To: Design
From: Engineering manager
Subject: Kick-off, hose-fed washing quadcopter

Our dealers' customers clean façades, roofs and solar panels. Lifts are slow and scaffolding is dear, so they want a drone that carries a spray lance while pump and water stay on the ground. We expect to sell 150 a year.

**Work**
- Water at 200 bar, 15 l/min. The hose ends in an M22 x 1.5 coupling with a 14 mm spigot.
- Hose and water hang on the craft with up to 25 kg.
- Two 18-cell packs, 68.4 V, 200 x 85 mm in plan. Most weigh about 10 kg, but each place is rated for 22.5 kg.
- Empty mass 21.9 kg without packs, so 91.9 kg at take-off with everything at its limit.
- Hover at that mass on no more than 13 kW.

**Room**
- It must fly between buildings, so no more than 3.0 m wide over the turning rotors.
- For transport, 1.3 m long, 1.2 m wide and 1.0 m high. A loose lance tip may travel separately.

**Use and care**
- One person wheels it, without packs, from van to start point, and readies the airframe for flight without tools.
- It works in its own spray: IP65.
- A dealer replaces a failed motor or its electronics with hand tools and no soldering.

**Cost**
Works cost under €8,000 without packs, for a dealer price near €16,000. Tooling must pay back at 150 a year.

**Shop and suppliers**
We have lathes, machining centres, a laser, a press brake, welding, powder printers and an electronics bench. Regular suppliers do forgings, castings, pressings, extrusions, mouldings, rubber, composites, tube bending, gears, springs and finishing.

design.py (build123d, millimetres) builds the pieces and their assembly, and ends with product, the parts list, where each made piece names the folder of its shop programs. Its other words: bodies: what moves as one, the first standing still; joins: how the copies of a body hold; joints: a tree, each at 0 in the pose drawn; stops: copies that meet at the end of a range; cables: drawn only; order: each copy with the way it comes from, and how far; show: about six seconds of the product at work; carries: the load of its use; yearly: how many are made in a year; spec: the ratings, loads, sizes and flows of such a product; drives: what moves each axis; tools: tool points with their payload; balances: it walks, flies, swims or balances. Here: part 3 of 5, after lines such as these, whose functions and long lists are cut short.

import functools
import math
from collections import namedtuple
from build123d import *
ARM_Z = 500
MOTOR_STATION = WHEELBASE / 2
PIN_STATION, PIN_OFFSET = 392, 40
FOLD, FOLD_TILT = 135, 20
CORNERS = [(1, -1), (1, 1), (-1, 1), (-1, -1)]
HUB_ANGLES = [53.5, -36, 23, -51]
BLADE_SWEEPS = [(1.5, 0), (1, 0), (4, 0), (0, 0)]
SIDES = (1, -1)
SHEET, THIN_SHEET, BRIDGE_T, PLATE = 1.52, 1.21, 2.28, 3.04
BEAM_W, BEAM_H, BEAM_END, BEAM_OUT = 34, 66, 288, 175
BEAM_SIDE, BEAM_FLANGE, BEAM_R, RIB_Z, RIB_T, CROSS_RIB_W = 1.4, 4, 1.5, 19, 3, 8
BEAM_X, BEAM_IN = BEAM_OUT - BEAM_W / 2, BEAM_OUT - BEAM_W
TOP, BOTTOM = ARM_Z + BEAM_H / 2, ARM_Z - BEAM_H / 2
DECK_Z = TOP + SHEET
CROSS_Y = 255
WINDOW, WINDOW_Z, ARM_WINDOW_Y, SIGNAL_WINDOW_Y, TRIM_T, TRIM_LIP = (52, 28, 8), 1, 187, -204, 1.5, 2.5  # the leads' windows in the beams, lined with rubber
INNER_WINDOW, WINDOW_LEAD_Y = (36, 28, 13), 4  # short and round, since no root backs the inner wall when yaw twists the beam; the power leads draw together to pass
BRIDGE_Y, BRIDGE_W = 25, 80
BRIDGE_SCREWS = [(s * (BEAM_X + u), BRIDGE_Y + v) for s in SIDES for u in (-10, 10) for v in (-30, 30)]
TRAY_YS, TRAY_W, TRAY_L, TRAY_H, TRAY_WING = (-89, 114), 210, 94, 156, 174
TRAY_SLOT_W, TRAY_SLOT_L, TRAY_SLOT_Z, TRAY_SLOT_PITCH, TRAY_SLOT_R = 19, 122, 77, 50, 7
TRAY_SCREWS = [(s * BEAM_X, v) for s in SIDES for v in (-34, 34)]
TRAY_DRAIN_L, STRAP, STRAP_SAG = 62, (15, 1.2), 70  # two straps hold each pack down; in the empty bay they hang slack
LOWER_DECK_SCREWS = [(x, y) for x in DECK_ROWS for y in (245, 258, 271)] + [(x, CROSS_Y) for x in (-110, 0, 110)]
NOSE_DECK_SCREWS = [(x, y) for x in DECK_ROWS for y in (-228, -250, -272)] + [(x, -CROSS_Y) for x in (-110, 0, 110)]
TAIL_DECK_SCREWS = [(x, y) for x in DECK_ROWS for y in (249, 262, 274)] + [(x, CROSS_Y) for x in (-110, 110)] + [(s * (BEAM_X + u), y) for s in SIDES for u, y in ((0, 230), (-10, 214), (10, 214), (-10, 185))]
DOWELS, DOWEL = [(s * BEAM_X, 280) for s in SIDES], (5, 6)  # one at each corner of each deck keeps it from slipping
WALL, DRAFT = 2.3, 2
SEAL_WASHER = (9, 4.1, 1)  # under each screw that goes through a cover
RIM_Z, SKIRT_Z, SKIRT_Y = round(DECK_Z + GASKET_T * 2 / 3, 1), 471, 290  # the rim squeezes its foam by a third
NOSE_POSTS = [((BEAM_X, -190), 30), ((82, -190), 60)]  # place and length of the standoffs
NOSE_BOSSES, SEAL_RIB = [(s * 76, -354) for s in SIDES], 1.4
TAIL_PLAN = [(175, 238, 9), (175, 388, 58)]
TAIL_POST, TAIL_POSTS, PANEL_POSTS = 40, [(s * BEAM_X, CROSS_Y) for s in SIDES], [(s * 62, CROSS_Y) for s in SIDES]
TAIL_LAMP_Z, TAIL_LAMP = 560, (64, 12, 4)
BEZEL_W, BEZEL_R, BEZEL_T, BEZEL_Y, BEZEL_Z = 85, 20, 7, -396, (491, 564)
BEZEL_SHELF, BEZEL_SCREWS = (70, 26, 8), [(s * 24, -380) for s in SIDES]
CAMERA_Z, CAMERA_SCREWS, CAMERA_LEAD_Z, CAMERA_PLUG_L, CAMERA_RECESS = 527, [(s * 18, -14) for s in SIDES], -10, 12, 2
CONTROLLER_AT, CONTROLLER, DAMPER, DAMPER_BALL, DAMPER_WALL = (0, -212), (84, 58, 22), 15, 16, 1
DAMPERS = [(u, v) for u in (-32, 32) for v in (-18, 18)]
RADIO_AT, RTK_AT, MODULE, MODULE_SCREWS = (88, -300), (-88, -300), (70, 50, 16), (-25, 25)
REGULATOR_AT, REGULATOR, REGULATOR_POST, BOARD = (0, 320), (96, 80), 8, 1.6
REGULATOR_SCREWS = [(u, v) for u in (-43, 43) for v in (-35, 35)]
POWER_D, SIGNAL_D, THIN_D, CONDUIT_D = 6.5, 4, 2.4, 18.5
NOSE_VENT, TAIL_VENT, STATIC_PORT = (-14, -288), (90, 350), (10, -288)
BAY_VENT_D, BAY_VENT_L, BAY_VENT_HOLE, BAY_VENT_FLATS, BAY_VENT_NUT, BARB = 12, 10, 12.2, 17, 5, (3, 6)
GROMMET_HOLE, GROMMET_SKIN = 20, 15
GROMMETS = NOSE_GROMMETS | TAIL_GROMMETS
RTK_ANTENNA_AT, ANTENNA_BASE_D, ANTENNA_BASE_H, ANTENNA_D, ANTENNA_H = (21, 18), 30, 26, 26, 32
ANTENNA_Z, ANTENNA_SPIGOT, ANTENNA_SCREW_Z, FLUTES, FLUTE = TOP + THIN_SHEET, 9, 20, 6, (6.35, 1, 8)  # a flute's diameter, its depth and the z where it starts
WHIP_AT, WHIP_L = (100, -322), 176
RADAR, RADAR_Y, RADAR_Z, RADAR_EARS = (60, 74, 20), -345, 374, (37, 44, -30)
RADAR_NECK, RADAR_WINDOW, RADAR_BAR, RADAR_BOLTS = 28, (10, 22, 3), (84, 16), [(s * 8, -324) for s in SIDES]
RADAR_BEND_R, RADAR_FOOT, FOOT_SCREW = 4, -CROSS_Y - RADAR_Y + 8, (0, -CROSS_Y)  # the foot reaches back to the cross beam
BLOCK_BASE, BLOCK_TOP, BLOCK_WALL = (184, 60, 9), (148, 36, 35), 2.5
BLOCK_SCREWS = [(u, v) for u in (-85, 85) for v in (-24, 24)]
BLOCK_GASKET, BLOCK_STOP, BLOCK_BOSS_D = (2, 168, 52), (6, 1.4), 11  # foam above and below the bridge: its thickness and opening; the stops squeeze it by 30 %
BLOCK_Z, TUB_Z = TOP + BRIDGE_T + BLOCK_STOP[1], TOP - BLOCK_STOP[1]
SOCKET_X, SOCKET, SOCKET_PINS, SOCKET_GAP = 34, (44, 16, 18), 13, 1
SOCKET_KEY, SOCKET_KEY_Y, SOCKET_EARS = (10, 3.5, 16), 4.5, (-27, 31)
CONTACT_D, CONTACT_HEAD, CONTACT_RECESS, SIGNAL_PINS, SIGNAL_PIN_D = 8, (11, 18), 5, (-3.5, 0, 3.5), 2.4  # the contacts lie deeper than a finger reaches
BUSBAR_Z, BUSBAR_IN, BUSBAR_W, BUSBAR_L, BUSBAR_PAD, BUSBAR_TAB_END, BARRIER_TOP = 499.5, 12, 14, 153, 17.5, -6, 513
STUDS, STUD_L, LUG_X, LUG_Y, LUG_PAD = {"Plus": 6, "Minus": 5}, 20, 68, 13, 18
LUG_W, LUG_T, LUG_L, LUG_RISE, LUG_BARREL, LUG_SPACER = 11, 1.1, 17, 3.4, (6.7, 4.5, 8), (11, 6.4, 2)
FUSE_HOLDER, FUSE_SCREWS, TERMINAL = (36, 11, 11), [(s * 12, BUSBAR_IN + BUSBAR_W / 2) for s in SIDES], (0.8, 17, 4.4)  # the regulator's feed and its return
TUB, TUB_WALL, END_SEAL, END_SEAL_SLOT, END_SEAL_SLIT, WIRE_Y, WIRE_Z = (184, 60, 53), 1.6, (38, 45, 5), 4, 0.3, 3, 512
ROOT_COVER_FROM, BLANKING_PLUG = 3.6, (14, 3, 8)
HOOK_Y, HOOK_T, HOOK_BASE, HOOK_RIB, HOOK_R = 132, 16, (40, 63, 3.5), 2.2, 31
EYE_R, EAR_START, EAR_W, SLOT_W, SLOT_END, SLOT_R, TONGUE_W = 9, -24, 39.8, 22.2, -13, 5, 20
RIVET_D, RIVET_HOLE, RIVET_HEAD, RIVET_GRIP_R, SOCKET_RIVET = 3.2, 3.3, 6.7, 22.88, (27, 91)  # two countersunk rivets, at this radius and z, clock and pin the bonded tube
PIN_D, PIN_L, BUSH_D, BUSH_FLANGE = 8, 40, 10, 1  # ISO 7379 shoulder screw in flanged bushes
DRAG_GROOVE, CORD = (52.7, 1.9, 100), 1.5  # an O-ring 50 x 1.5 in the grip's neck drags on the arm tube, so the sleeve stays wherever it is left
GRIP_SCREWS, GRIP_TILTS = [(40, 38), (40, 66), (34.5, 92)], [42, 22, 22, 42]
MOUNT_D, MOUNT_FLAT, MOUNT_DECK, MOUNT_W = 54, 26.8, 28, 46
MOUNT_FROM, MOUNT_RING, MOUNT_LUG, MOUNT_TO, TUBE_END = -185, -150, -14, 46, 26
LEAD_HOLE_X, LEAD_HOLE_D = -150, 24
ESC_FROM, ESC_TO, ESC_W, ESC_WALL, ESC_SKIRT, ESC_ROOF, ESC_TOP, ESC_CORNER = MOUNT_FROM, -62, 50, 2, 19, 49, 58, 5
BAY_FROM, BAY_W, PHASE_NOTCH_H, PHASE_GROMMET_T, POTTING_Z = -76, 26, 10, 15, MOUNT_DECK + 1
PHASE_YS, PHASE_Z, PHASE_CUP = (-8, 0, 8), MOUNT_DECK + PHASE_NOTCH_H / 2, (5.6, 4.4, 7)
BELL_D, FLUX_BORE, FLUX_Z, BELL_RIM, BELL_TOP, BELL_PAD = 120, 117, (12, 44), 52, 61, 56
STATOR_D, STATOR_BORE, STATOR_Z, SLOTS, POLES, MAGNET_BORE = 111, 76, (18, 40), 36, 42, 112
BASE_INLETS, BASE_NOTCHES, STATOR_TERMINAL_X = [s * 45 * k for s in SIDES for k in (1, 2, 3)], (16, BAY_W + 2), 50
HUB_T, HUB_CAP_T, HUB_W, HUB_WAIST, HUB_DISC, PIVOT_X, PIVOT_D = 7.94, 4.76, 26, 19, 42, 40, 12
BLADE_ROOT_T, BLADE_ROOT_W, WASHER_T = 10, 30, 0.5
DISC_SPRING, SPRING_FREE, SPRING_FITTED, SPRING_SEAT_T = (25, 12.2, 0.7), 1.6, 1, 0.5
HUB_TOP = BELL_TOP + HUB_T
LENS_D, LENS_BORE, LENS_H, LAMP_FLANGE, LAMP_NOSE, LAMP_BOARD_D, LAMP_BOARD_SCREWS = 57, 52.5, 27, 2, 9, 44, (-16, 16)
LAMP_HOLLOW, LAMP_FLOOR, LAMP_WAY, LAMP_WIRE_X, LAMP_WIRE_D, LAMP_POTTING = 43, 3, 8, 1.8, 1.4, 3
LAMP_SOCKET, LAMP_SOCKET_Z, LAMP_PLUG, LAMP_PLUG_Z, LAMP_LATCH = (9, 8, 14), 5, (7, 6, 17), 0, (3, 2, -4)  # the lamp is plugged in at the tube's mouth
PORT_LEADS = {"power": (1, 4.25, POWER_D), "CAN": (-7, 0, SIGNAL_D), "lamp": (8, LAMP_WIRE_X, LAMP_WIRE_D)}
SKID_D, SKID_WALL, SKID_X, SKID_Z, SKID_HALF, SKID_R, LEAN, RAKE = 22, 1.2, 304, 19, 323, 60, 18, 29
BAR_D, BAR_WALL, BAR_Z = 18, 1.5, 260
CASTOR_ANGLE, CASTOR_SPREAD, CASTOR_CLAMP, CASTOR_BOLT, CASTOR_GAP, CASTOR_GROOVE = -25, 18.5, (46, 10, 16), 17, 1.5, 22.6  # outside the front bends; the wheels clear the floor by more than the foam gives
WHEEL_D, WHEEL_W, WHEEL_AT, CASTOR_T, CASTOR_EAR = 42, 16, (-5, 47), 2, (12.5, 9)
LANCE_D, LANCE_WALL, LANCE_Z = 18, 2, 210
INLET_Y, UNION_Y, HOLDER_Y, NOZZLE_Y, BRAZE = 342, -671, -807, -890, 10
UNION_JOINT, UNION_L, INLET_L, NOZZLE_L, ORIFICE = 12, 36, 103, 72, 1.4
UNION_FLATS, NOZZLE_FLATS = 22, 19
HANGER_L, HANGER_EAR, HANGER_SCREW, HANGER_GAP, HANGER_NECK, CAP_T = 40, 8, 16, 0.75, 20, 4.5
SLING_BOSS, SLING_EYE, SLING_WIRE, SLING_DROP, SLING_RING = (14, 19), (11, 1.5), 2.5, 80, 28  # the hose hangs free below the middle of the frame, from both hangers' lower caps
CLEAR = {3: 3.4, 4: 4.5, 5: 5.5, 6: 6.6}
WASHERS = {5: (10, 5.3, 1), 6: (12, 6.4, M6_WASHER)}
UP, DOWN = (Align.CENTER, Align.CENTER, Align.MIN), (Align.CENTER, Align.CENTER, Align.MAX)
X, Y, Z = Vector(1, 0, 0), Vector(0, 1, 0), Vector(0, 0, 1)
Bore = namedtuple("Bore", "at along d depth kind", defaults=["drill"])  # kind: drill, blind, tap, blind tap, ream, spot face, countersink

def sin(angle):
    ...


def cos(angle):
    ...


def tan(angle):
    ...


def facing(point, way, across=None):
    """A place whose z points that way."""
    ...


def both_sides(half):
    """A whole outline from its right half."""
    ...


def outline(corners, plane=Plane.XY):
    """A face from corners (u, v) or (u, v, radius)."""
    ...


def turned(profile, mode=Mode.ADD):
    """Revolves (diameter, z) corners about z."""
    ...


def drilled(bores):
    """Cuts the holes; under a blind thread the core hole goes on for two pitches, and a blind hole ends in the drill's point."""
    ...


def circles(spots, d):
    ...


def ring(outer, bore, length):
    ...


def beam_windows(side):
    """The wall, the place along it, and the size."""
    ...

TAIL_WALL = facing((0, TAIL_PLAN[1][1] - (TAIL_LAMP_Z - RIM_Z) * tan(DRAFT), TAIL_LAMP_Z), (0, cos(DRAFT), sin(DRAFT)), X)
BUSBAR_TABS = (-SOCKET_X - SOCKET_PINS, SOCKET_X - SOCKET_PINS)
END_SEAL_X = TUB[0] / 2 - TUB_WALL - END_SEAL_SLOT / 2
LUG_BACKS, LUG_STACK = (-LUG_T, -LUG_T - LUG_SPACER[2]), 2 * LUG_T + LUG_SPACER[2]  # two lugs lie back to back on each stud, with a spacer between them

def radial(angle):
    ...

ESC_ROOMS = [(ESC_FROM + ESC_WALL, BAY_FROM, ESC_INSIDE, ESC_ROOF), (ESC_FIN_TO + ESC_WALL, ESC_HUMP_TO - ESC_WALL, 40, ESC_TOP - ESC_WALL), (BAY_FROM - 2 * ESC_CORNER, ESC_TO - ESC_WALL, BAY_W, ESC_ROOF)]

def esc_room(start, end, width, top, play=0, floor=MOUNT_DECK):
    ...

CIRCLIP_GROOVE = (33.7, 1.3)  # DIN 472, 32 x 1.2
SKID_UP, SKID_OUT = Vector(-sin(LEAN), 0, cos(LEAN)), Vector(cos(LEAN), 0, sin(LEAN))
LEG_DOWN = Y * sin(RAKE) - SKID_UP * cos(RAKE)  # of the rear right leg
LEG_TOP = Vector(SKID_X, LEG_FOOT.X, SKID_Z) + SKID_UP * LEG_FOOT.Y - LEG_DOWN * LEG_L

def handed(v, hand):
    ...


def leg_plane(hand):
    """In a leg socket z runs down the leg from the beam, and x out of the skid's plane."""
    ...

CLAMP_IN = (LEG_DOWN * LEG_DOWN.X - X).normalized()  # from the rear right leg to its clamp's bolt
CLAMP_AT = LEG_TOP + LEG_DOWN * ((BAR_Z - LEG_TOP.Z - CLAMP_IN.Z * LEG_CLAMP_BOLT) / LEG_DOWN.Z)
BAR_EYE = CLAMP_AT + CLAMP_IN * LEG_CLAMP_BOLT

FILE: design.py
CASTOR_CHORD = math.sqrt(SKID_R ** 2 - CASTOR_SPREAD ** 2)
CASTOR_CLAMP_BORES = [Bore(Vector(s * CASTOR_BOLT, 0, CASTOR_GAP), Z, CLEAR[4], CASTOR_CLAMP[2] - CASTOR_GAP) for s in SIDES]


def castor_groove(side):
    """The slant and the height of the groove that lies on the outside (1) or the inside (-1) of the skid's bend."""
    radius = SKID_R + side * SKID_D / 2 - (0.3 if side < 0 else 0)
    slant = math.degrees(math.asin(CASTOR_SPREAD / radius))
    return -side * slant, side * (radius * cos(slant) - CASTOR_CHORD) - CASTOR_GROOVE / 2 / cos(slant)


def castor_clamp(side):
    length, thick, high = CASTOR_CLAMP
    slant, height = castor_groove(side)
    with BuildPart() as half:
        with BuildSketch(Plane.XY.offset(CASTOR_GAP)):
            RectangleRounded(length, thick, 3)
        extrude(amount=high - CASTOR_GAP)
        with Locations(facing((0, 0, height), (0, cos(slant), sin(slant)))):
            Cylinder(CASTOR_GROOVE / 2, 3 * thick, mode=Mode.SUBTRACT)
        if side < 0:  # the cap's ears lie lower than its back
            with Locations((0, 0, CASTOR_EAR[1])), PolarLocations(CASTOR_EAR[0], 2):
                Box(length, thick, high, align=(Align.MIN, Align.CENTER, Align.MIN), mode=Mode.SUBTRACT)
        drilled(CASTOR_CLAMP_BORES)
    return half.part


def make_castor_cap():
    return castor_clamp(-1)


def make_castor_saddle():
    return castor_clamp(1)


# ================================================================ lance
HANGER_H = BAR_Z - LANCE_Z
HANGER_BORES = [*[Bore(Vector(0, s * HANGER_SCREW, HANGER_H - HANGER_GAP), -Z, 4, HANGER_EAR + 5, "tap") for s in SIDES], *[Bore(Vector(s * HANGER_SCREW, 0, HANGER_GAP), Z, 4, HANGER_EAR + 5, "tap") for s in SIDES]]


HANGER_STEPS = [(HANGER_L / 2, HANGER_GAP), (HANGER_L / 2, HANGER_GAP + HANGER_EAR - 3), (HANGER_NECK / 2, 18, 5)]

def hanger_section():
    with BuildSketch() as section:
        add(outline(both_sides([*HANGER_STEPS, (HANGER_NECK / 2, HANGER_H - HANGER_GAP)])))
        Circle(LANCE_D / 2, mode=Mode.SUBTRACT)
    return section.sketch


def hanger_side():
    with BuildSketch() as side:
        add(outline(both_sides([*[(p[0], HANGER_H - p[1], *p[2:]) for p in HANGER_STEPS], (HANGER_NECK / 2, HANGER_GAP)])))
        with Locations((0, HANGER_H)):
            Circle(BAR_D / 2, mode=Mode.SUBTRACT)
    return side.sketch


def make_lance_hanger():
    """Two saddles at right angles: the lance lies along y at z = 0, the crossbar along x above it."""
    with BuildPart() as hanger:
        extrude(Plane.XZ * hanger_section(), HANGER_L / 2, both=True)
        extrude(Plane.YZ * hanger_side(), HANGER_L, both=True, mode=Mode.INTERSECT)
        drilled(HANGER_BORES)
    return hanger.part


def hanger_cap_section():
    with BuildSketch() as section:
        Circle(LANCE_D / 2 + 2.5)
        Rectangle(HANGER_L, 2 * (HANGER_GAP + CAP_T))
        fillet(section.vertices().filter_by(lambda v: abs(v.X) < HANGER_SCREW), 3)
        Circle(LANCE_D / 2, mode=Mode.SUBTRACT)
        split(bisect_by=Plane.XZ.offset(-HANGER_GAP), keep=Keep.BOTTOM)
    return section.sketch


HANGER_CAP_BORES = [Bore(Vector(s * HANGER_SCREW, HANGER_GAP + CAP_T, 0), -Y, CLEAR[4], CAP_T) for s in SIDES]


def make_hanger_cap():
    with BuildPart() as cap:
        extrude(hanger_cap_section(), HANGER_NECK / 2, both=True)
        drilled(HANGER_CAP_BORES)
    return cap.part


def sling_cap_section():
    (width, high), back = SLING_BOSS, HANGER_GAP + CAP_T
    with BuildSketch() as section:
        add(outline(both_sides([(HANGER_L / 2, HANGER_GAP), (HANGER_L / 2, back), (HANGER_NECK / 2, back, 3), (width / 2, high, 1.5)])))
        Circle(LANCE_D / 2, mode=Mode.SUBTRACT)
    return section.sketch


SLING_CAP_BORES = [*HANGER_CAP_BORES, Bore(Y * SLING_BOSS[1], -Y, 5, SLING_BOSS[1] - LANCE_D / 2 + 0.5, "tap")]


def make_sling_cap():
    """A hanger's lower cap, with a boss for the sling's eye."""
    with BuildPart() as cap:
        extrude(sling_cap_section(), HANGER_NECK / 2, both=True)
        drilled(SLING_CAP_BORES)
    return cap.part


LANCE_L, EXTENSION_L = INLET_Y - UNION_Y + 2 * BRAZE, UNION_Y - UNION_L - HOLDER_Y + 2 * BRAZE
BRAZE_D, WAY_D, NOZZLE_WAY, FITTING_D = LANCE_D + 0.1, 8, 6.5, 22
# each male end bottoms on its floor, metal on metal, before its shoulder seats, and shuts an O-ring (9 x 1.5, 7 x 1.5) in a recess
SEAL_FLOOR, SHOULDER_GAP, SEAL_T, UNION_SEAL_D, NOZZLE_SEAL_D = 11.2, 0.3, 1.15, 12, 10
INSERT_Z, INSERT_L, MOUTH_D = NOZZLE_L - 16, 5, 2.4  # the orifice is a ceramic insert, which the pressure holds on its cone
INSERT_TIP = INSERT_Z + (NOZZLE_WAY - MOUTH_D) / 2 / tan(59)
HOLDER_L = HOLDER_Y - NOZZLE_Y


def make_lance_tube():
    return ring(LANCE_D, LANCE_D - 2 * LANCE_WALL, LANCE_L)


def make_lance_extension():
    return ring(LANCE_D, LANCE_D - 2 * LANCE_WALL, EXTENSION_L)


def male_end(d, z, length, way):
    """A thread of pitch 1.5 with its relief, from the shoulder at z."""
    return [(d - 2.2, z), (d - 2.2, z + way * 2.5), (d, z + way * 2.5), (d, z + way * (length - 1)), (d - 2, z + way * length)]


def female_end(d, z, length):
    """A thread of pitch 1.5 with its relief, from the floor to the mouth at z."""
    relief = z - length + math.copysign(3.15, length)
    return [(d + 0.4, z - length), (d + 0.4, relief), (d, relief), (d, z)]


def seal_recess(d, bore, z, way):
    """An O-ring's recess, from the floor of a female end at z to the bore."""
    return [(d, z), (d, z + way * SEAL_T), (bore, z + way * SEAL_T)]


# each fitting: its outside and its inside, both from the back to the front
INLET = ([(20, -INLET_L), (22, 1 - INLET_L), (22, 14 - INLET_L), (19.8, 14 - INLET_L), (19.8, 16.5 - INLET_L), (24, 16.5 - INLET_L), (24, -63), (20, -59), (20, -44), (FITTING_D, -42), (FITTING_D, -0.5), (FITTING_D - 1, 0)],
         [(15.1, -INLET_L), (14, 1.5 - INLET_L), (14, -BRAZE), (BRAZE_D, -BRAZE), (BRAZE_D, 0)])  # M22-14 hose coupling: M22 x 1.5, and a 20 degree lead-in for the O-ring of its 14 mm spigot
UNION_NIPPLE = ([(FITTING_D - 1, 0), (FITTING_D, 0.5), (FITTING_D, UNION_JOINT - SHOULDER_GAP), *male_end(18, UNION_JOINT - SHOULDER_GAP, SEAL_FLOOR + SHOULDER_GAP, 1)],
                [(BRAZE_D, 0), (BRAZE_D, BRAZE), (WAY_D, BRAZE), (WAY_D, UNION_JOINT + SEAL_FLOOR)])
UNION_NUT = ([(UNION_FLATS - 0.6, UNION_JOINT), (UNION_FLATS + 2, UNION_JOINT + 1.3), (UNION_FLATS + 2, UNION_L - 1.3), (UNION_FLATS - 0.6, UNION_L)],
             [*female_end(18, UNION_JOINT, -SEAL_FLOOR)[::-1], *seal_recess(UNION_SEAL_D, WAY_D, UNION_JOINT + SEAL_FLOOR, 1), (WAY_D, UNION_L - BRAZE), (BRAZE_D, UNION_L - BRAZE), (BRAZE_D, UNION_L)])
NOZZLE_HOLDER = ([(FITTING_D - 1, 0), (FITTING_D, 0.5), (FITTING_D, 38), (18, 40), (18, HOLDER_L - 0.5), (17, HOLDER_L)],
                 [(BRAZE_D, 0), (BRAZE_D, BRAZE), (13, BRAZE), (13, HOLDER_L - 22), (NOZZLE_WAY, HOLDER_L - 20), *seal_recess(NOZZLE_SEAL_D, NOZZLE_WAY, HOLDER_L - SEAL_FLOOR, -1)[::-1], *female_end(14, HOLDER_L, SEAL_FLOOR)])
NOZZLE = ([*male_end(14, SHOULDER_GAP, SEAL_FLOOR + SHOULDER_GAP, -1)[::-1], (21, SHOULDER_GAP), (21, 10), (10, 13), (10, NOZZLE_L - 20), (4, NOZZLE_L)],
          [(NOZZLE_WAY, -SEAL_FLOOR), (NOZZLE_WAY, INSERT_Z), (MOUTH_D, INSERT_TIP), (MOUTH_D, NOZZLE_L)])


def fitting(outside, inside, flats=None):
    with BuildPart() as part:
        turned(outside + inside[::-1])
        if flats:
            hexagon(flats, outside[0][1], outside[-1][1] - outside[0][1], Mode.INTERSECT)
    return part.part


def make_inlet():
    return fitting(*INLET)


def make_union_nipple():
    return fitting(*UNION_NIPPLE)


def make_union_nut():
    return fitting(*UNION_NUT, UNION_FLATS)


def make_nozzle_holder():
    return fitting(*NOZZLE_HOLDER)


def make_nozzle():
    return fitting(*NOZZLE, NOZZLE_FLATS)


# ================================================================ bought parts
BUTTON_HEADS, CAP_HEADS, LOCK_NUTS = {3: (5.7, 1.65, 2), 4: (7.6, 2.2, 2.5), 5: (9.5, 2.75, 3), 6: (10.5, 3.3, 4), 8: (14, 4.4, 5)}, {4: (7, 4, 3), 5: (8.5, 5, 4), 8: (13, 8, 6)}, {3: (5.5, 2.4, 4), 4: (7, 3.2, 5), 5: (8, 4.7, 6.2), 6: (10, 5.2, 7)}


def hexagon(flats, z, length, mode=Mode.ADD):
    with BuildSketch(Plane.XY.offset(z)) as section:
        RegularPolygon(flats / 2, 6, major_radius=False)
    extrude(section.sketch, length, mode=mode)


@functools.cache
def make_button_screw(d, length):
    head, high, key = BUTTON_HEADS[d]
    with BuildPart() as screw:
        turned([(0, -length), (d * 0.8, -length), (d, d * 0.1 - length), (d, 0), (head, 0), (head, high * 0.2), (head * 0.82, high * 0.68), (head * 0.5, high), (0, high)])
        hexagon(key, high, -0.6 * high, Mode.SUBTRACT)
    return screw.part


@functools.cache
def make_cap_screw(d, length):
    head, high, key = CAP_HEADS[d]
    with BuildPart() as screw:
        turned([(0, -length), (d * 0.8, -length), (d, d * 0.1 - length), (d, 0), (head, 0), (head, high * 0.9), (head * 0.9, high), (0, high)])
        hexagon(key, high, -0.55 * high, Mode.SUBTRACT)
    return screw.part


@functools.cache
def make_tapping_screw(length):
    with BuildPart() as screw:
        turned([(0, -length), (0.6, -length), (2.9, 2.3 - length), (2.9, 0), (5.5, 0), (5.5, 1.4), (3.6, 2.4), (0, 2.4)])
        with Locations((0, 0, 2.4)), PolarLocations(0, 2, angular_range=180):
            Box(3, 0.6, 1.4, align=DOWN, mode=Mode.SUBTRACT)
    return screw.part


@functools.cache
def make_lock_nut(d):
    flats, body, high = LOCK_NUTS[d]
    with BuildPart() as nut:
        hexagon(flats, 0, body)
        turned([(0, body), (flats * 0.94, body), (flats * 0.8, high), (0, high)])
        Cylinder(d / 2, high, align=UP, mode=Mode.SUBTRACT)
    return nut.part


def make_set_screw(d, length):
    with BuildPart() as screw:
        turned([(0, -length), (d * 0.8, -length), (d, d * 0.1 - length), (d, 0), (0, 0)])
        hexagon(d / 2, 0, -d / 2, Mode.SUBTRACT)
    return screw.part


def make_dowel():
    with BuildPart() as dowel:
        Cylinder(DOWEL[0] / 2, DOWEL[1], align=UP)
        chamfer(dowel.edges().filter_by(GeomType.CIRCLE), 0.5)
    return dowel.part


def make_blind_rivet(radius, sunk):
    """As set; its head lies at that radius from the arm's axis."""
    grip = radius - RIVET_GRIP_R
    head = [(RIVET_D, (RIVET_D - RIVET_HEAD) / 2 / tan(60)), (RIVET_HEAD, 0), (1.9, 0)] if sunk else [(RIVET_D, 0), (RIVET_HEAD, 0), (RIVET_HEAD, 0.3), (4.6, 1), (1.9, 1.3)]
    with BuildPart() as rivet:
        turned([(0, -grip - 3), (RIVET_D, -grip - 3), (4.6, -grip - 1.2), (4.6, -grip), (RIVET_D, -grip), *head, (1.9, -2), (0, -2)])
    return rivet.part


def make_blanking_plug():
    head, high, length = BLANKING_PLUG
    with BuildPart() as plug:
        turned([(0, -length), (9, -length), (10, 0.5 - length), (10, 0), (head, 0), (head, high, 1), (0, high)])
        hexagon(5, high, -high, Mode.SUBTRACT)
    return plug.part


def make_standoff(d, length, stud):
    with BuildPart() as post:
        hexagon(LOCK_NUTS[d][0], 0, length)
        if stud:
            Cylinder(d / 2, stud, align=DOWN)
        drilled([Bore(Z * length, -Z, d, 8)] + [Bore(Z * 0, Z, d, 8)] * (not stud))
    return post.part


def make_hinge_pin():
    with BuildPart() as pin:
        turned([(0, -11), (4.8, -11), (6, -10.4), (6, -2.6), (4.6, -2.6), (4.6, 0), (PIN_D - 0.5, 0), (PIN_D - 0.02, 0.25), (PIN_D - 0.02, PIN_L), (13, PIN_L), (13, PIN_L + 5), (12, PIN_L + 5.5), (0, PIN_L + 5.5)])
        hexagon(4, PIN_L + 5.5, -3.3, Mode.SUBTRACT)
    return pin.part


def make_hinge_bush():
    with BuildPart() as bush:
        turned([(PIN_D + 0.04, -6.5), (BUSH_D - 0.4, -6.5), (BUSH_D + 0.04, -5.9), (BUSH_D + 0.04, 0), (15, 0), (15, BUSH_FLANGE), (PIN_D + 0.04, BUSH_FLANGE)])
    return bush.part


def make_circlip():
    with BuildPart() as clip:
        with BuildSketch():
            Circle(CIRCLIP_GROOVE[0] / 2)
            with Locations((0, -0.6)):
                Circle(14.3, mode=Mode.SUBTRACT)
            with Locations(*[(s * 5.6, -13.2) for s in SIDES]):
                Circle(2.4)
                Circle(1.25, mode=Mode.SUBTRACT)
            Rectangle(6.6, 20, align=(Align.CENTER, Align.MAX), mode=Mode.SUBTRACT)
        extrude(amount=1.2)
    return clip.part


def make_o_ring(bore):
    with BuildPart() as seal:
        Torus((bore + CORD) / 2, CORD / 2)
    return seal.part


def make_orifice_insert():
    d, back = NOZZLE_WAY - 0.06, INSERT_Z - INSERT_L
    with BuildPart() as insert:
        turned([(3.5, back), (d, back), (d, INSERT_Z + 0.02), (MOUTH_D, INSERT_TIP), (ORIFICE, INSERT_TIP), (ORIFICE, back + 2)])
    return insert.part


def make_pack_strap():
    """Each end is looped round a wall's top bar."""
    (width, t), gap, low = STRAP, THIN_SHEET + 0.4, TRAY_SLOT_Z + TRAY_SLOT_L / 2 - 2.5
    high, span = TRAY_H + THIN_SHEET + 0.2 - low, TRAY_L - THIN_SHEET - gap
    with BuildPart() as strap:
        with BuildSketch(Plane.YZ):
            with Locations((0, low + 5)):
                RectangleRounded(span, 2 * STRAP_SAG, 40)
                RectangleRounded(span - 2 * t, 2 * (STRAP_SAG - t), 40 - t, mode=Mode.SUBTRACT)
                Rectangle(TRAY_L, STRAP_SAG, align=(Align.CENTER, Align.MIN), mode=Mode.SUBTRACT)
            with Locations(*[(s * (span + gap) / 2, low + high / 2) for s in SIDES]):
                RectangleRounded(gap + 2 * t, high + 2 * t, t)
                Rectangle(gap, high, mode=Mode.SUBTRACT)
        extrude(amount=width / 2, both=True)
    return strap.part


SLING_Z, SLING_SCREWS = LANCE_Z - SLING_BOSS[1], [(0, s * BAR_EYE.Y) for s in SIDES]


def make_hose_sling():
    """Two wire ropes from flat eyes to a ring."""
    d, thick = SLING_EYE
    with BuildPart() as sling:
        with Locations(facing((0, 0, -SLING_DROP), X)):
            Torus(SLING_RING / 2, 2)
        with BuildSketch():
            with Locations(*[(0, s * (BAR_EYE.Y - d / 2)) for s in SIDES]):
                SlotCenterToCenter(d, d, rotation=90)
            circles(SLING_SCREWS, CLEAR[5])
        extrude(amount=-thick)
        for s in SIDES:
            eye, knot = Vector(0, s * (BAR_EYE.Y - d), -thick), Vector(0, s * cos(20), sin(20)) * (SLING_RING / 2) - Z * SLING_DROP
            with Locations(facing(eye, knot - eye)):
                Cylinder(SLING_WIRE / 2, (knot - eye).length, align=UP)
    return sling.part


def make_window_trim(window):
    """The wall lies between its lips, from z = 0 inward."""
    def grown(by):
        return window[0] + 2 * by, window[1] + 2 * by, window[2] + by

    with BuildPart() as trim:
        for z, by, thick in ((0, TRIM_LIP, 1), (-BEAM_SIDE, 0, BEAM_SIDE), (-BEAM_SIDE - 1, TRIM_T, 1)):
            with BuildSketch(Plane.XY.offset(z)):
                RectangleRounded(*grown(by))
                RectangleRounded(*grown(-TRIM_T), mode=Mode.SUBTRACT)
            extrude(amount=thick)
    return trim.part


def make_socket_seal():
    with BuildPart() as seal:
        with BuildSketch():
            SlotOverall(SOCKET[0] + 2 * SOCKET_GAP, SOCKET[1] + 2 * SOCKET_GAP)
            SlotOverall(*SOCKET[:2], mode=Mode.SUBTRACT)
        extrude(amount=-BLOCK_WALL)
    return seal.part


def make_lamp_potting():
    """It beds the socket, and closes its tails' way and the screw holes in the holder's floor."""
    level = -LAMP_FLOOR - LAMP_POTTING
    with BuildPart() as potting:
        turned([(0, 0), (LAMP_WAY, 0), (LAMP_WAY, -LAMP_FLOOR), (LAMP_HOLLOW, -LAMP_FLOOR), (LAMP_HOLLOW, level), (0, level)])
        with Locations((0, 0, LAMP_SOCKET_Z - LAMP_NOSE)):
            Box(*LAMP_SOCKET, align=DOWN, mode=Mode.SUBTRACT)
        drilled([Bore(X * s * LAMP_WIRE_X, -Z, LAMP_WIRE_D, -level) for s in SIDES] + [Bore(X * x, -Z, 3, LAMP_FLOOR + 0.4) for x in LAMP_BOARD_SCREWS])
    return potting.part


def lamp_plug_section(play):
    """Two bevelled corners key it."""
    x, y = LAMP_PLUG[0] / 2 + play, LAMP_PLUG[1] / 2 + play
    return outline(both_sides([(x - 1.5, -y), (x, 1.5 - y), (x, y)]), Plane.XY.offset(LAMP_PLUG_Z))


def make_lamp_socket():
    width, length, z = LAMP_LATCH
    with BuildPart() as socket:
        with Locations((0, 0, LAMP_SOCKET_Z)):
            Box(*LAMP_SOCKET, align=DOWN)
        extrude(lamp_plug_section(0.1), LAMP_SOCKET[2], dir=-Z, mode=Mode.SUBTRACT)
        with Locations((0, 0, z - 0.1)):
            Box(width + 0.4, LAMP_SOCKET[1], length + 0.4, align=(Align.CENTER, Align.MIN, Align.MIN), mode=Mode.SUBTRACT)
    return socket.part


def make_lamp_plug():
    (width, length, z), back = LAMP_LATCH, LAMP_PLUG[1] / 2
    with BuildPart() as plug:
        extrude(lamp_plug_section(0), LAMP_PLUG[2], dir=-Z)
        extrude(outline([(back, z), (back + 0.5, z), (back, z + length)], Plane.YZ), width / 2, both=True)
    return plug.part


def piercings(name):
    """Where each lead passes a grommet, from its middle."""
    (x, _), leads = GROMMETS[name]
    return {lead: (math.copysign(1, x) * u, v, d) for lead, (u, v, d) in leads.items()}


def make_grommet(name):
    with BuildPart() as grommet:
        turned([(0, 0), (GROMMET_SKIN, 0), (GROMMET_SKIN, -2), (GROMMET_HOLE - 1, -2), (22.5, -0.5), (22.5, 0), (GROMMET_HOLE, 0), (GROMMET_HOLE, SHEET), (25, SHEET), (25, SHEET + 2, 1),
                (GROMMET_SKIN, SHEET + 2), (GROMMET_SKIN, 1), (0, 1)])
        drilled([Bore(Vector(u, v, 0), Z, d, 1) for u, v, d in piercings(name).values()])
    return grommet.part


def make_lead_bush():
    """The controller's underside holds it down in the port."""
    top, bore = POTTING_Z - MOUNT_DECK + 0.3, LEAD_HOLE_D - 3
    with BuildPart() as bush:
        turned([(0, -2), (bore, -2), (bore, -8), (LEAD_HOLE_D - 1, -8), (LEAD_HOLE_D + 0.3, -7), (LEAD_HOLE_D + 0.3, 0), (LEAD_HOLE_D + 3, 0), (LEAD_HOLE_D + 3, top), (0, top)])
        drilled([Bore(Vector(x, across, top), -Z, d, top + 2) for x, y, d in PORT_LEADS.values() for across in sorted({y, -y})])
    return bush.part


def make_bay_vent(barbed):
    """The head hangs under the deck; air comes in by its sides, and up through the membrane."""
    with BuildPart() as vent:
        hexagon(BAY_VENT_FLATS, -6, 6)
        Cylinder(BAY_VENT_D / 2, BAY_VENT_L, align=UP)
        if barbed:
            Cylinder(BARB[0] / 2, BAY_VENT_L + BARB[1], align=UP)
        drilled([Bore(Z * -1.5, Z, 1.5 if barbed else 8, 2 * BAY_VENT_L), *[Bore(Z * -3.5, radial(30 + 120 * k), 3, BAY_VENT_FLATS) for k in range(3)]])
    return vent.part


def make_vent_nut():
    with BuildPart() as nut:
        hexagon(BAY_VENT_FLATS, 0, BAY_VENT_NUT)
        Cylinder(BAY_VENT_D / 2, BAY_VENT_NUT, align=UP, mode=Mode.SUBTRACT)
    return nut.part


TOOTH_W, YOKE_D, COIL = 3.6, 84, (10, 7.2, 31)


def make_stator_core():
    with BuildPart() as core:
        with BuildSketch(Plane.XY.offset(STATOR_Z[0])):
            Circle(YOKE_D / 2)
            with PolarLocations(0, SLOTS):
                add(outline([(YOKE_D / 2 - 1, -TOOTH_W / 2), *[(x, s * y) for s in (-1, 1) for x, y in ((54, TOOTH_W / 2), (54.5, 3.8), (STATOR_D / 2 - 0.15, 3.8))[::-s]], (YOKE_D / 2 - 1, TOOTH_W / 2)]))
            Circle(STATOR_BORE / 2, mode=Mode.SUBTRACT)
        extrude(amount=STATOR_Z[1] - STATOR_Z[0])
    return core.part


def make_stator_winding():
    deep, wide, high = COIL
    middle, start = sum(STATOR_Z) / 2, YOKE_D / 2 + 1.5
    with BuildPart() as coil:
        with BuildSketch(Plane.YZ.offset(start)):
            with Locations((0, middle)):
                RectangleRounded(wide, high, 3)
                Rectangle(TOOTH_W, STATOR_Z[1] - STATOR_Z[0], mode=Mode.SUBTRACT)
        extrude(amount=deep)
    with BuildPart() as winding:
        with Locations((0, 0, middle - high / 2 - 1)):
            add(ring(2 * start + 14, 2 * start + 4, 2))  # the phase links
        with PolarLocations(0, SLOTS):
            add(coil.part)
        with Locations((-STATOR_TERMINAL_X, 0, 0.5)):
            Box(4, BAY_W - 2, middle - high / 2 - 1, align=(Align.MIN, Align.CENTER, Align.MIN))  # the three leads leave by a sleeved and lacquered bundle
    return winding.part


def make_magnet_ring():
    with BuildPart() as magnets:
        with BuildSketch(Plane.XY.offset(STATOR_Z[0])):
            Circle(FLUX_BORE / 2 - 0.03)
            Circle(MAGNET_BORE / 2, mode=Mode.SUBTRACT)
            with PolarLocations(MAGNET_BORE / 2, POLES):
                Rectangle(3.6, 1.4, mode=Mode.SUBTRACT)
        extrude(amount=STATOR_Z[1] - STATOR_Z[0])
    return magnets.part


ESC_GLUE, PHASE_CUP_END = 0.3, BAY_FROM + PHASE_CUP[2]
PHASE_GROMMET = facing((-STATOR_TERMINAL_X, 0, PHASE_Z), -X, Y)


def make_motor_controller():
    """A potted block, whose heat spreader lies against the housing's roof; three solder cups hang under a tongue of its board."""
    d, bore, length = PHASE_CUP
    with BuildPart() as esc:
        for room in ESC_ROOMS[:2]:
            add(esc_room(*room, ESC_GLUE, POTTING_Z))
        with Locations((BAY_FROM, 0, PHASE_Z + d / 2 - 0.3)):
            Box(2 * length, BAY_W - 4, BOARD, align=UP)
        with Locations(*[facing((BAY_FROM, y, PHASE_Z), X) for y in PHASE_YS]):
            Cylinder(d / 2, 2 * length)
        drilled([Bore(Vector(PHASE_CUP_END, y, PHASE_Z), -X, bore, length - 1) for y in PHASE_YS])
    return esc.part


def make_phase_potting():
    """It fills the bay from the roof to below the solder cups, and grips the leads' insulation."""
    with BuildPart() as potting:
        add(esc_room(*ESC_ROOMS[2], floor=POTTING_Z))
        with Locations((ESC_TO, 0, POTTING_Z)):
            Box(2 * (ESC_TO - BAY_FROM), BAY_W, MOUNT_DECK + PHASE_NOTCH_H - POTTING_Z, align=UP)
        split(bisect_by=Plane.YZ.offset(ESC_TO - ESC_WALL), keep=Keep.BOTTOM)
        with Locations((-STATOR_TERMINAL_X, 0, PHASE_Z)):
            Box(2 * PHASE_GROMMET_T, BAY_W, PHASE_NOTCH_H, mode=Mode.SUBTRACT)
        add(make_motor_controller(), mode=Mode.SUBTRACT)
        drilled([Bore(Vector(PHASE_CUP_END, y, PHASE_Z), way, *size) for y in PHASE_YS for way, size in ((X, (POWER_D, PHASE_GROMMET_T)), (-X, (PHASE_CUP[1], PHASE_CUP[2])))])
    return potting.part


def make_disc_spring():
    """Drawn half way between its free and its fitted height."""
    (outer, bore, thick), high = DISC_SPRING, (SPRING_FREE + SPRING_FITTED) / 2
    with BuildPart() as disc:
        turned([(outer, 0), (outer, thick), (bore, high), (bore, high - thick)])
    return disc.part


CONTACT_L, CONTACT_NECK = BLOCK_Z + BLOCK_TOP[2] - BUSBAR_Z - PLATE, -CONTACT_RECESS - CONTACT_HEAD[1]
CONTACT_OUTSIDE = [(CONTACT_HEAD[0], -CONTACT_RECESS), (CONTACT_HEAD[0], CONTACT_NECK), (CONTACT_D, CONTACT_NECK), (CONTACT_D, -CONTACT_L)]


def make_power_socket():
    """Shrouds cover the contacts down to the busbars."""
    head, end = CONTACT_HEAD[0], 3 - CONTACT_L
    with BuildPart() as shroud:
        turned([(0, 0), (head + 3, 0), (head + 3, CONTACT_NECK - 2), (head, CONTACT_NECK - 3), (head, end), (0, end)])
    with BuildPart() as room:
        turned([(0, 0), (CONTACT_D + 0.4, 0), (CONTACT_D + 0.4, -CONTACT_RECESS), *CONTACT_OUTSIDE, (0, -CONTACT_L)])
    with BuildPart() as socket:
        with BuildSketch():
            SlotOverall(*SOCKET[:2])
        extrude(amount=-SOCKET[2])
        with Locations((sum(SOCKET_EARS) / 2, 0, -SOCKET[2])):
            Box(SOCKET_EARS[1] - SOCKET_EARS[0] + 8, 9, 3, align=UP)
        with Locations((0, SOCKET_KEY_Y, 0)):
            Box(*SOCKET_KEY, align=DOWN, mode=Mode.SUBTRACT)
        with Locations(*[(s * SOCKET_PINS, 0) for s in SIDES]):
            add(shroud.part)
            add(room.part, mode=Mode.SUBTRACT)
        drilled([Bore(X * x, -Z, 3.2, SOCKET[2]) for x in SOCKET_EARS] + [Bore(X * x, -Z, SIGNAL_PIN_D, SOCKET[2]) for x in SIGNAL_PINS])
    return socket.part


def make_power_contact():
    with BuildPart() as contact:
        turned([(0, CONTACT_NECK + 3), (CONTACT_D, CONTACT_NECK + 3), (CONTACT_D, -CONTACT_RECESS), *CONTACT_OUTSIDE, (5, -CONTACT_L), (5, 10 - CONTACT_L), (0, 10 - CONTACT_L)])
    return contact.part


def make_signal_contact():
    with BuildPart() as contact:
        turned([(0, -SOCKET[2]), (SIGNAL_PIN_D, -SOCKET[2]), (SIGNAL_PIN_D, -8), (1.2, -8), (1.2, -1), (0, -1)])
    return contact.part


def make_stud(d):
    with BuildPart() as stud:
        turned([(0, 0), (d, 0), (d, STUD_L - 0.6), (d - 1.2, STUD_L), (0, STUD_L)])
    return stud.part


def make_lug(d):
    """Its flat back lies on z = 0, and the lead leaves along x."""
    outer, bore, length = LUG_BARREL
    with BuildPart() as lug:
        with BuildSketch():
            Circle(LUG_W / 2)
            Rectangle(LUG_L, bore + 1, align=(Align.MIN, Align.CENTER))
            Circle(WASHERS[d][1] / 2, mode=Mode.SUBTRACT)
        extrude(amount=LUG_T)
        with Locations(facing((LUG_L, 0, LUG_RISE), -X)):
            Cylinder(outer / 2, length, align=UP)
            Cylinder(bore / 2, length, align=UP, mode=Mode.SUBTRACT)
    return lug.part


def make_fuse_holder():
    """Its origin is the busbar's."""
    with BuildPart() as holder:
        with Locations((0, FUSE_SCREWS[0][1], 0)):
            Box(*FUSE_HOLDER, align=UP)
        fillet(holder.edges().filter_by(Axis.X).group_by(Axis.Z)[-1], 3)
        drilled([Bore(Vector(x, y, 0), Z, 3, 6) for x, y in FUSE_SCREWS])
    return holder.part


def make_ring_terminal():
    thick, length, d = TERMINAL
    with BuildPart() as terminal:
        with BuildSketch():
            Circle(2.85)
            Rectangle(8, 3, align=(Align.MIN, Align.CENTER))
            Circle(1.6, mode=Mode.SUBTRACT)
        extrude(amount=thick)
        with Locations(facing((7, 0, d / 2 + 0.1), X)):
            Cylinder(d / 2, length - 7, align=UP)
    return terminal.part


def module(size, holes, d):
    with BuildPart() as case:
        with BuildSketch():
            RectangleRounded(*size[:2], 4)
        extrude(amount=size[2])
        chamfer(case.faces().sort_by(Axis.Z)[-1].edges(), 2)
        with Locations(*[(s * size[0] / 2, 0, size[2] / 2) for s in SIDES]):
            Box(4, size[1] - 20, 7, mode=Mode.SUBTRACT)  # a row of keyed sockets at each end
        drilled([Bore(Vector(u, v, 0), Z, d, 7) for u, v in holes])
    return case.part


def make_flight_controller():
    with BuildPart() as case:
        add(module(CONTROLLER, DAMPERS, 4))
        with Locations(facing((STATIC_PORT[0], -CONTROLLER[1] / 2, CONTROLLER[2] / 2), -Y)):
            Cylinder(BARB[0] / 2, BARB[1], align=UP)  # the barometer's hose barb
    return case.part


def make_damper():
    """A hollow ball between two discs, as it stands under its load; two holes let its air out."""
    ball = [(DAMPER - 4, 1.5), (DAMPER_BALL + 2.5, DAMPER / 2, 7), (DAMPER - 4, DAMPER - 1.5)]
    with BuildPart() as damper:
        turned([(0, 6), (4, 6), (4, 0), (DAMPER, 0), (DAMPER, 1.5), *ball, (DAMPER, DAMPER - 1.5), (DAMPER, DAMPER), (4, DAMPER), (4, DAMPER + 6), (0, DAMPER + 6)])
        turned([(0, 7), (6, 7), (6, 1.5), *[(p[0] - 2.3 * DAMPER_WALL, p[1], *[r - DAMPER_WALL for r in p[2:]]) for p in ball], (0, DAMPER - 1.5)], Mode.SUBTRACT)
        drilled([Bore(Z * (DAMPER / 2 + 1.5), X * s, 2, DAMPER_BALL) for s in SIDES])
    return damper.part


def make_camera():
    """z looks forward, y up."""
    with BuildPart() as camera:
        with BuildSketch():
            RectangleRounded(58, 54, 10)
        extrude(amount=8, taper=8)
        with BuildSketch():
            with Locations((0, 15)):
                RectangleRounded(58, 17, 6)
        extrude(amount=20, taper=5)
        with BuildSketch(Plane.XY.offset(20)):
            with Locations((0, 15)):
                RectangleRounded(48, 9, 3)
        extrude(amount=-2, mode=Mode.SUBTRACT)  # the searchlight
        with Locations((0, -9, 0)):
            Cone(15, 11, 24, align=UP)
            with Locations((0, 0, 24)):
                Cylinder(7.5, 2, align=DOWN, mode=Mode.SUBTRACT)
        with Locations((0, CAMERA_LEAD_Z, 0)):
            Cylinder(3.2, CAMERA_PLUG_L, align=DOWN)  # the lead's sealed plug
        drilled([Bore(Vector(u, v, 0), Z, 3, 6) for u, v in CAMERA_SCREWS])
    return camera.part


def make_radar():
    """z looks forward, y up."""
    x, upper, lower = RADAR_EARS
    with BuildPart() as radar:
        with BuildSketch():
            RectangleRounded(*RADAR[:2], 5)
        extrude(amount=RADAR[2])
        fillet(radar.faces().sort_by(Axis.Z)[-1].edges(), 2)
        with BuildSketch():
            with Locations((0, upper), (0, lower)):
                SlotCenterToCenter(2 * x, 10)
            with Locations((0, RADAR[1] / 2)):
                Rectangle(RADAR[0] - 10, 10)
            circles([(s * x, v) for s in SIDES for v in (upper, lower)], 3)
        extrude(amount=5)
    return radar.part


def make_rtk_antenna():
    with BuildPart() as antenna:
        turned([(0, -ANTENNA_SPIGOT), (ANTENNA_D - 3.1, -ANTENNA_SPIGOT), (ANTENNA_D - 3.1, 0), (ANTENNA_D, 0), (ANTENNA_D - 1, ANTENNA_H, 3), (0, ANTENNA_H)])
    return antenna.part


def make_whip_antenna():
    with BuildPart() as whip:
        turned([(0, 10), (6, 10), (6, 0), (11, 0), (11, -60), (5, -WHIP_L, 2), (0, -WHIP_L)])
    return whip.part


def make_status_lamp():
    with BuildPart() as lamp:
        with BuildSketch():
            SlotOverall(*TAIL_LAMP[:2])
        extrude(amount=TAIL_LAMP[2], taper=15)
    return lamp.part


def make_castor_fork():
    y, z = WHEEL_AT
    with BuildPart() as fork:
        with BuildSketch():
            RectangleRounded(CASTOR_CLAMP[0], 2 * CASTOR_SPREAD + CASTOR_CLAMP[1], 4)
            circles([(s * CASTOR_BOLT, u * CASTOR_SPREAD) for s in SIDES for u in SIDES], CLEAR[4])
        extrude(amount=CASTOR_T)
        Cylinder(14, 9, align=UP)
        with BuildSketch(Plane.YZ):
            add(outline([(-14, 9), (14, 9), (y + 7, z + 7, 6), (y - 7, z + 7, 6)]))
        extrude(amount=WHEEL_W / 2 + 2.5, both=True)
        with Locations((0, 0, 11)):
            Box(WHEEL_W + 1, 2 * WHEEL_D, 2 * WHEEL_D, align=UP, mode=Mode.SUBTRACT)
        with Locations(facing((0, y, z), X)):
            Cylinder(3, WHEEL_W + 9)
    return fork.part


def make_castor_wheel():
    w = WHEEL_W / 2
    with BuildPart() as wheel:
        side = [(6.1, w), (13, w), (15, w - 2.5), (WHEEL_D - 13, w - 2.5), (WHEEL_D - 11, w), (WHEEL_D, w, 4)]
        turned([*side, *[(p[0], -p[1], *p[2:]) for p in side[::-1]]])
    return wheel.part


# ================================================================ where the pieces stand
ALONG = [Vector(sx, sy, 0).normalized() for sx, sy in CORNERS]
HEADINGS = [math.degrees(math.atan2(sy, sx)) for sx, sy in CORNERS]


def arm_place(arm, station, tilt):
    """z along the arm; x toward the middle of the craft's side, raised (front) or lowered (rear) by tilt."""
    sx, sy = CORNERS[arm]
    return facing(ALONG[arm] * station + Z * ARM_Z, ALONG[arm], Vector(sx, -sy, 0).normalized() * cos(tilt) - Z * sy * sin(tilt))


def mirrored(v, sx, sy):
    return Vector(sx * v.X, sy * v.Y, v.Z)


def on(places, spots):
    """Each spot in each of the places."""
    return [place * spot for place in places for spot in spots]


def heads(bores):
    """Where the heads of the screws in these holes bear."""
    return [facing(b.at, -b.along) for b in bores]

def upright(spots, z):
    return [Pos(x, y, z) for x, y in spots]


def hanging(spots, z):
    return [facing((x, y, z), -Z) for x, y in spots]


def lance_place(y):
    return [facing((0, y, LANCE_Z), -Y)]


def castor_place(end):
    out = Vector(end * cos(CASTOR_ANGLE), sin(CASTOR_ANGLE))
    return facing(Vector(end * SKID_HALF, SKID_R) + out * CASTOR_CHORD, out, Z * end)


ARMS = range(len(CORNERS))
HINGES = [arm_place(k, PIN_STATION, FOLD_TILT) for k in ARMS]
PINS = [h * facing((PIN_OFFSET, up * (EAR_W / 2 - PIN_L), 0), Y * up) for h in HINGES for up in [math.copysign(1, h.y_axis.direction.Z)]]
LOCKS = [arm_place(k, PIN_STATION, GRIP_TILTS[k]) for k in ARMS]
GRIPS = on(LOCKS, [Pos(), Rot(0, 0, 180)])
UNITS = [Location(ALONG[k] * MOTOR_STATION + Z * ARM_Z, (0, 0, HEADINGS[k])) for k in ARMS]
MOTORS = on(UNITS, [Pos(0, 0, MOUNT_DECK)])
ROTORS = [Location(MOTORS[k].position, (0, 0, HUB_ANGLES[k])) for k in ARMS]
PIVOTS = on(ROTORS, [Rot(0, 0, turn) * Pos(PIVOT_X, 0, HUB_TOP) for turn in (0, 180)])
BLADES = [pivot * Location((0, 0, WASHER_T + BLADE_ROOT_T / 2), (0, 0, BLADE_SWEEPS[k // 2][k % 2])) for k, pivot in enumerate(PIVOTS)]
LAMPS = on(UNITS, [facing((MOUNT_TO, 0, 0), X, Y)])
ROOTS = [facing((sx * BEAM_OUT, sy * BEAM_OUT, ARM_Z), Z * sx * sy, X * sx) for sx, sy in CORNERS]
HOOKS = [facing((sx * BEAM_OUT, sy * HOOK_Y, ARM_Z), Y * -sx * sy, X * sx) for sx, sy in CORNERS]
TRAYS = [Pos(0, y, TOP - TRAY_H) for y in TRAY_YS]
BLOCK = Pos(0, BRIDGE_Y, BLOCK_Z)
SOCKETS = on([BLOCK], [Pos(s * SOCKET_X, 0, BLOCK_TOP[2]) for s in SIDES])
BUSBARS = [Location((0, BRIDGE_Y, BUSBAR_Z), (0, 0, turn)) for turn in (0, 180)]  # plus, minus
LUG_STUDS = {pole: [bar * Location((s * LUG_X, LUG_Y, 0), (0, 0, 90 - s * 90)) for s in SIDES] for pole, bar in zip(STUDS, BUSBARS)}
RETURN_BOLT = BUSBARS[1] * Location((*FUSE_SCREWS[1], 0), (0, 0, 180))
ROOT_TOPS = [(root, sx * sy) for root, (sx, sy) in zip(ROOTS, CORNERS)]  # each root, and which of its faces is up
HALF_TURNS = [Pos(), Rot(0, 0, 180)]
SKIDS = on(HALF_TURNS, [facing((SKID_X, 0, SKID_Z), SKID_OUT, Y)])
LEG_SOCKETS = {hand: on(HALF_TURNS[::hand], [Pos(handed(LEG_TOP, hand)) * leg_plane(hand).location]) for hand in SIDES}  # each on the right skid, then the left
CLAMP_BOLTS = [Vector(0, -sy * LEG_DOWN.Z, LEG_DOWN.Y).normalized() for _, sy in CORNERS]
LEG_CLAMPS = [facing(mirrored(CLAMP_AT, *c), mirrored(CLAMP_IN, *c).cross(bolt), mirrored(CLAMP_IN, *c)) for c, bolt in zip(CORNERS, CLAMP_BOLTS)]
BAR_ENDS = [facing(mirrored(BAR_EYE, *c), X * -c[0], bolt.cross(X * -c[0])) for c, bolt in zip(CORNERS, CLAMP_BOLTS)]
CASTORS = [skid * castor_place(end) for skid, end in zip(SKIDS, (-1, 1))]
CASTOR_BOLTS = [(s * CASTOR_BOLT, u * CASTOR_SPREAD) for s in SIDES for u in SIDES]
HANGERS = [Pos(0, s * BAR_EYE.Y, LANCE_Z) for s in (-1, 1)]
HANGER_CAPS, SLING_CAPS = on(HANGERS, [facing((0, 0, HANGER_H), X, Y)]), on(HANGERS, [facing((0, 0, 0), Y, X)])
CAMERA = facing((0, BEZEL_Y - BEZEL_T + CAMERA_RECESS, CAMERA_Z), -Y, X)
NOSE_POST_SPOTS = [[(s * x, y) for s in SIDES] for (x, y), _ in NOSE_POSTS]
WELL_FLOORS = [p for spots, (_, length) in zip(NOSE_POST_SPOTS, NOSE_POSTS) for p in upright(spots, DECK_Z + length + WALL)] + upright(TAIL_POSTS, DECK_Z + TAIL_POST + WALL)
PANEL_SEATS = upright(PANEL_POSTS, DECK_Z + TAIL_POST + WALL + SHEET)
DAMPER_SPOTS = [(CONTROLLER_AT[0] + u, CONTROLLER_AT[1] + v) for u, v in DAMPERS]
REGULATOR_SPOTS = [(REGULATOR_AT[0] + u, REGULATOR_AT[1] + v) for u, v in REGULATOR_SCREWS]
ANTENNA_SPOTS = [(s * (BEAM_OUT + RTK_ANTENNA_AT[0]), -BEAM_OUT - RTK_ANTENNA_AT[1]) for s in SIDES]
DOWEL_SPOTS = [(x, end * y) for x, y in DOWELS for end in SIDES]
UNDER_DECK = BOTTOM - SHEET

PLACES = {
    "Right beam": [Pos(BEAM_X, 0, ARM_Z)], "Left beam": [Pos(-BEAM_X, 0, ARM_Z)],
    "Cross beam": on(HALF_TURNS[::-1], [Pos(0, CROSS_Y, ARM_Z)]),
    **{name: [facing((side * BEAM_X + face * BEAM_W / 2, y, ARM_Z + WINDOW_Z), X * face, Y) for side in SIDES for face, y, size in beam_windows(side) if size == window]
       for name, window in (("Window trim", WINDOW), ("Inner window trim", INNER_WINDOW))},
    "Deck dowel": [place for spot in DOWEL_SPOTS for place in upright([spot], TOP + 1.5 - DOWEL[1]) + hanging([spot], BOTTOM - 1.5 + DOWEL[1])],
    "Front lower deck": [Pos(0, 0, UNDER_DECK)], "Rear lower deck": [Pos(0, 0, UNDER_DECK)],
    "Lower deck screw": hanging([(x, s * y) for s in SIDES for x, y in LOWER_DECK_SCREWS if (x, s * y) != FOOT_SCREW], UNDER_DECK),
    "Nose deck": [Pos(0, 0, TOP)], "Tail deck": [Pos(0, 0, TOP)],
    "Deck screw": upright(NOSE_DECK_SCREWS + TAIL_DECK_SCREWS, DECK_Z),
    "Bridge": [Pos(0, BRIDGE_Y, TOP)], "Bridge screw": upright(BRIDGE_SCREWS, TOP + BRIDGE_T),
    "Battery tray": TRAYS, "Tray wall": on(TRAYS, [Rot(0, 0, turn) * facing((0, TRAY_L / 2, 0), -Y, X) for turn in (0, 180)]),
    "Tray screw": on(TRAYS, upright(TRAY_SCREWS, TRAY_H + THIN_SHEET)), "Pack strap": on(TRAYS, [Pos(s * TRAY_SLOT_PITCH / 2, 0, 0) for s in SIDES]),
    "Socket block": [BLOCK], "Power socket": SOCKETS, "Power contact": on(SOCKETS, [Pos(s * SOCKET_PINS, 0, 0) for s in SIDES]),
    "Signal contact": on(SOCKETS, [Pos(x, 0, 0) for x in SIGNAL_PINS]), "Socket seal": SOCKETS, "Socket screw": on(SOCKETS, hanging([(x, 0) for x in SOCKET_EARS], -SOCKET[2])),
    "Busbar": BUSBARS[:1], "Minus busbar": BUSBARS[1:], "Busbar screw": on(BUSBARS, hanging([(x, 0) for x in BUSBAR_TABS], 0)),
    **{f"{pole} {name}": on(LUG_STUDS[pole], spots) for pole, d in STUDS.items() for name, spots in (
        ("stud", hanging([(0, 0)], PLATE)), ("lug", [Location((0, 0, z), (turn, 0, 0)) for z, turn in zip(LUG_BACKS, (0, 180))]),
        ("washer", hanging([(0, 0)], -LUG_STACK)), ("nut", hanging([(0, 0)], -LUG_STACK - WASHERS[d][2])))},
    "Lug spacer": on([stud for studs in LUG_STUDS.values() for stud in studs], hanging([(0, 0)], LUG_BACKS[0])),
    "Fuse holder": [BUSBARS[0] * Pos(0, 0, PLATE)], "Fuse screw": on(BUSBARS[:1], hanging(FUSE_SCREWS, 0)),
    "Return terminal": [RETURN_BOLT * Pos(0, 0, PLATE)], "Return bolt": [RETURN_BOLT * Pos(0, 0, PLATE + TERMINAL[0])], "Return nut": on([RETURN_BOLT], hanging([(0, 0)], 0)),
    "Block gasket": [Pos(0, BRIDGE_Y, z) for z in (TOP + BRIDGE_T, TOP - BLOCK_GASKET[0])], "End seal": [facing((s * (END_SEAL_X - END_SEAL[2] / 2), BRIDGE_Y, TUB_Z), X * s, Y * s) for s in SIDES],
    "Busbar tub": [Pos(0, BRIDGE_Y, TUB_Z)], "Block screw": on([BLOCK], upright(BLOCK_SCREWS, BLOCK_BASE[2])),
    "Nose cover": [Pos()], "Tail cover": [Pos()], "Nose gasket": [Pos(0, 0, DECK_Z)], "Tail gasket": [Pos(0, 0, DECK_Z)],
    "Tail blank": [facing((0, TAIL_PLAN[0][1] + WALL, RIM_Z), (0, cos(DRAFT), -sin(DRAFT)), -X)],
    "Short standoff": upright(NOSE_POST_SPOTS[0], DECK_Z), "Long standoff": upright(NOSE_POST_SPOTS[1], DECK_Z), "Tail standoff": upright(TAIL_POSTS + PANEL_POSTS, DECK_Z),
    "Standoff screw": hanging(NOSE_POST_SPOTS[1], TOP),
    "Sealing washer": WELL_FLOORS + PANEL_SEATS, "Cover screw": on(WELL_FLOORS, [Pos(0, 0, SEAL_WASHER[2])]),
    "Nose screw": hanging(NOSE_BOSSES, TOP),
    "Tail panel": [Pos(0, 0, DECK_Z + TAIL_POST + WALL)], "Panel screw": on(PANEL_SEATS, [Pos(0, 0, SEAL_WASHER[2])]), "Status lamp": [TAIL_WALL],
    "Camera bezel": [Pos()], "Bezel screw": upright(BEZEL_SCREWS, DECK_Z), "Camera": [CAMERA], "Camera screw": on([CAMERA], hanging(CAMERA_SCREWS, CAMERA_RECESS - BEZEL_T)),
    "Flight controller": upright([CONTROLLER_AT], DECK_Z + DAMPER), "Damper": upright(DAMPER_SPOTS, DECK_Z), "Damper screw": hanging(DAMPER_SPOTS, TOP),
    "Radio link": upright([RADIO_AT], DECK_Z), "RTK receiver": upright([RTK_AT], DECK_Z), "Module screw": hanging([(x + u, y) for x, y in (RADIO_AT, RTK_AT) for u in MODULE_SCREWS], TOP),
    "Regulator board": upright([REGULATOR_AT], DECK_Z + REGULATOR_POST), "Board standoff": upright(REGULATOR_SPOTS, DECK_Z),
    "Board screw": hanging(REGULATOR_SPOTS, TOP) + upright(REGULATOR_SPOTS, DECK_Z + REGULATOR_POST + BOARD),
    **{name: upright([spot], TOP) for name, (spot, _) in GROMMETS.items()},
    "Bay vent": upright([NOSE_VENT, TAIL_VENT], TOP), "Static port": upright([STATIC_PORT], TOP), "Vent nut": upright([STATIC_PORT, NOSE_VENT, TAIL_VENT], DECK_Z),
    "Antenna base": upright(ANTENNA_SPOTS, ANTENNA_Z), "RTK antenna": upright(ANTENNA_SPOTS, ANTENNA_Z + ANTENNA_BASE_H),
    "Antenna screw": on(upright(ANTENNA_SPOTS, ANTENNA_Z), [facing((0, (ANTENNA_D - 3.1) / 2 + 4, ANTENNA_SCREW_Z), Y)]),
    "Whip antenna": upright([WHIP_AT], UNDER_DECK), "Whip nut": upright([WHIP_AT], BOTTOM),
    "Radar bracket": [Pos(0, RADAR_Y, UNDER_DECK)], "Radar": [facing((0, RADAR_Y, RADAR_Z), -Y, X)],
    "Radar screw": [facing((s * RADAR_EARS[0], RADAR_Y + PLATE, RADAR_Z + RADAR_EARS[1]), Y) for s in SIDES],
    "Bracket bolt": upright(RADAR_BOLTS, BOTTOM), "Bracket nut": hanging(RADAR_BOLTS, UNDER_DECK - PLATE), "Foot screw": hanging([FOOT_SCREW], UNDER_DECK - PLATE),
    # roots, hooks and folding joints
    "Arm root": ROOTS, "Root cover": [root * Pos(0, 0, up * (BEAM_H + THIN_SHEET) / 2 - THIN_SHEET / 2) for root, up in ROOT_TOPS],
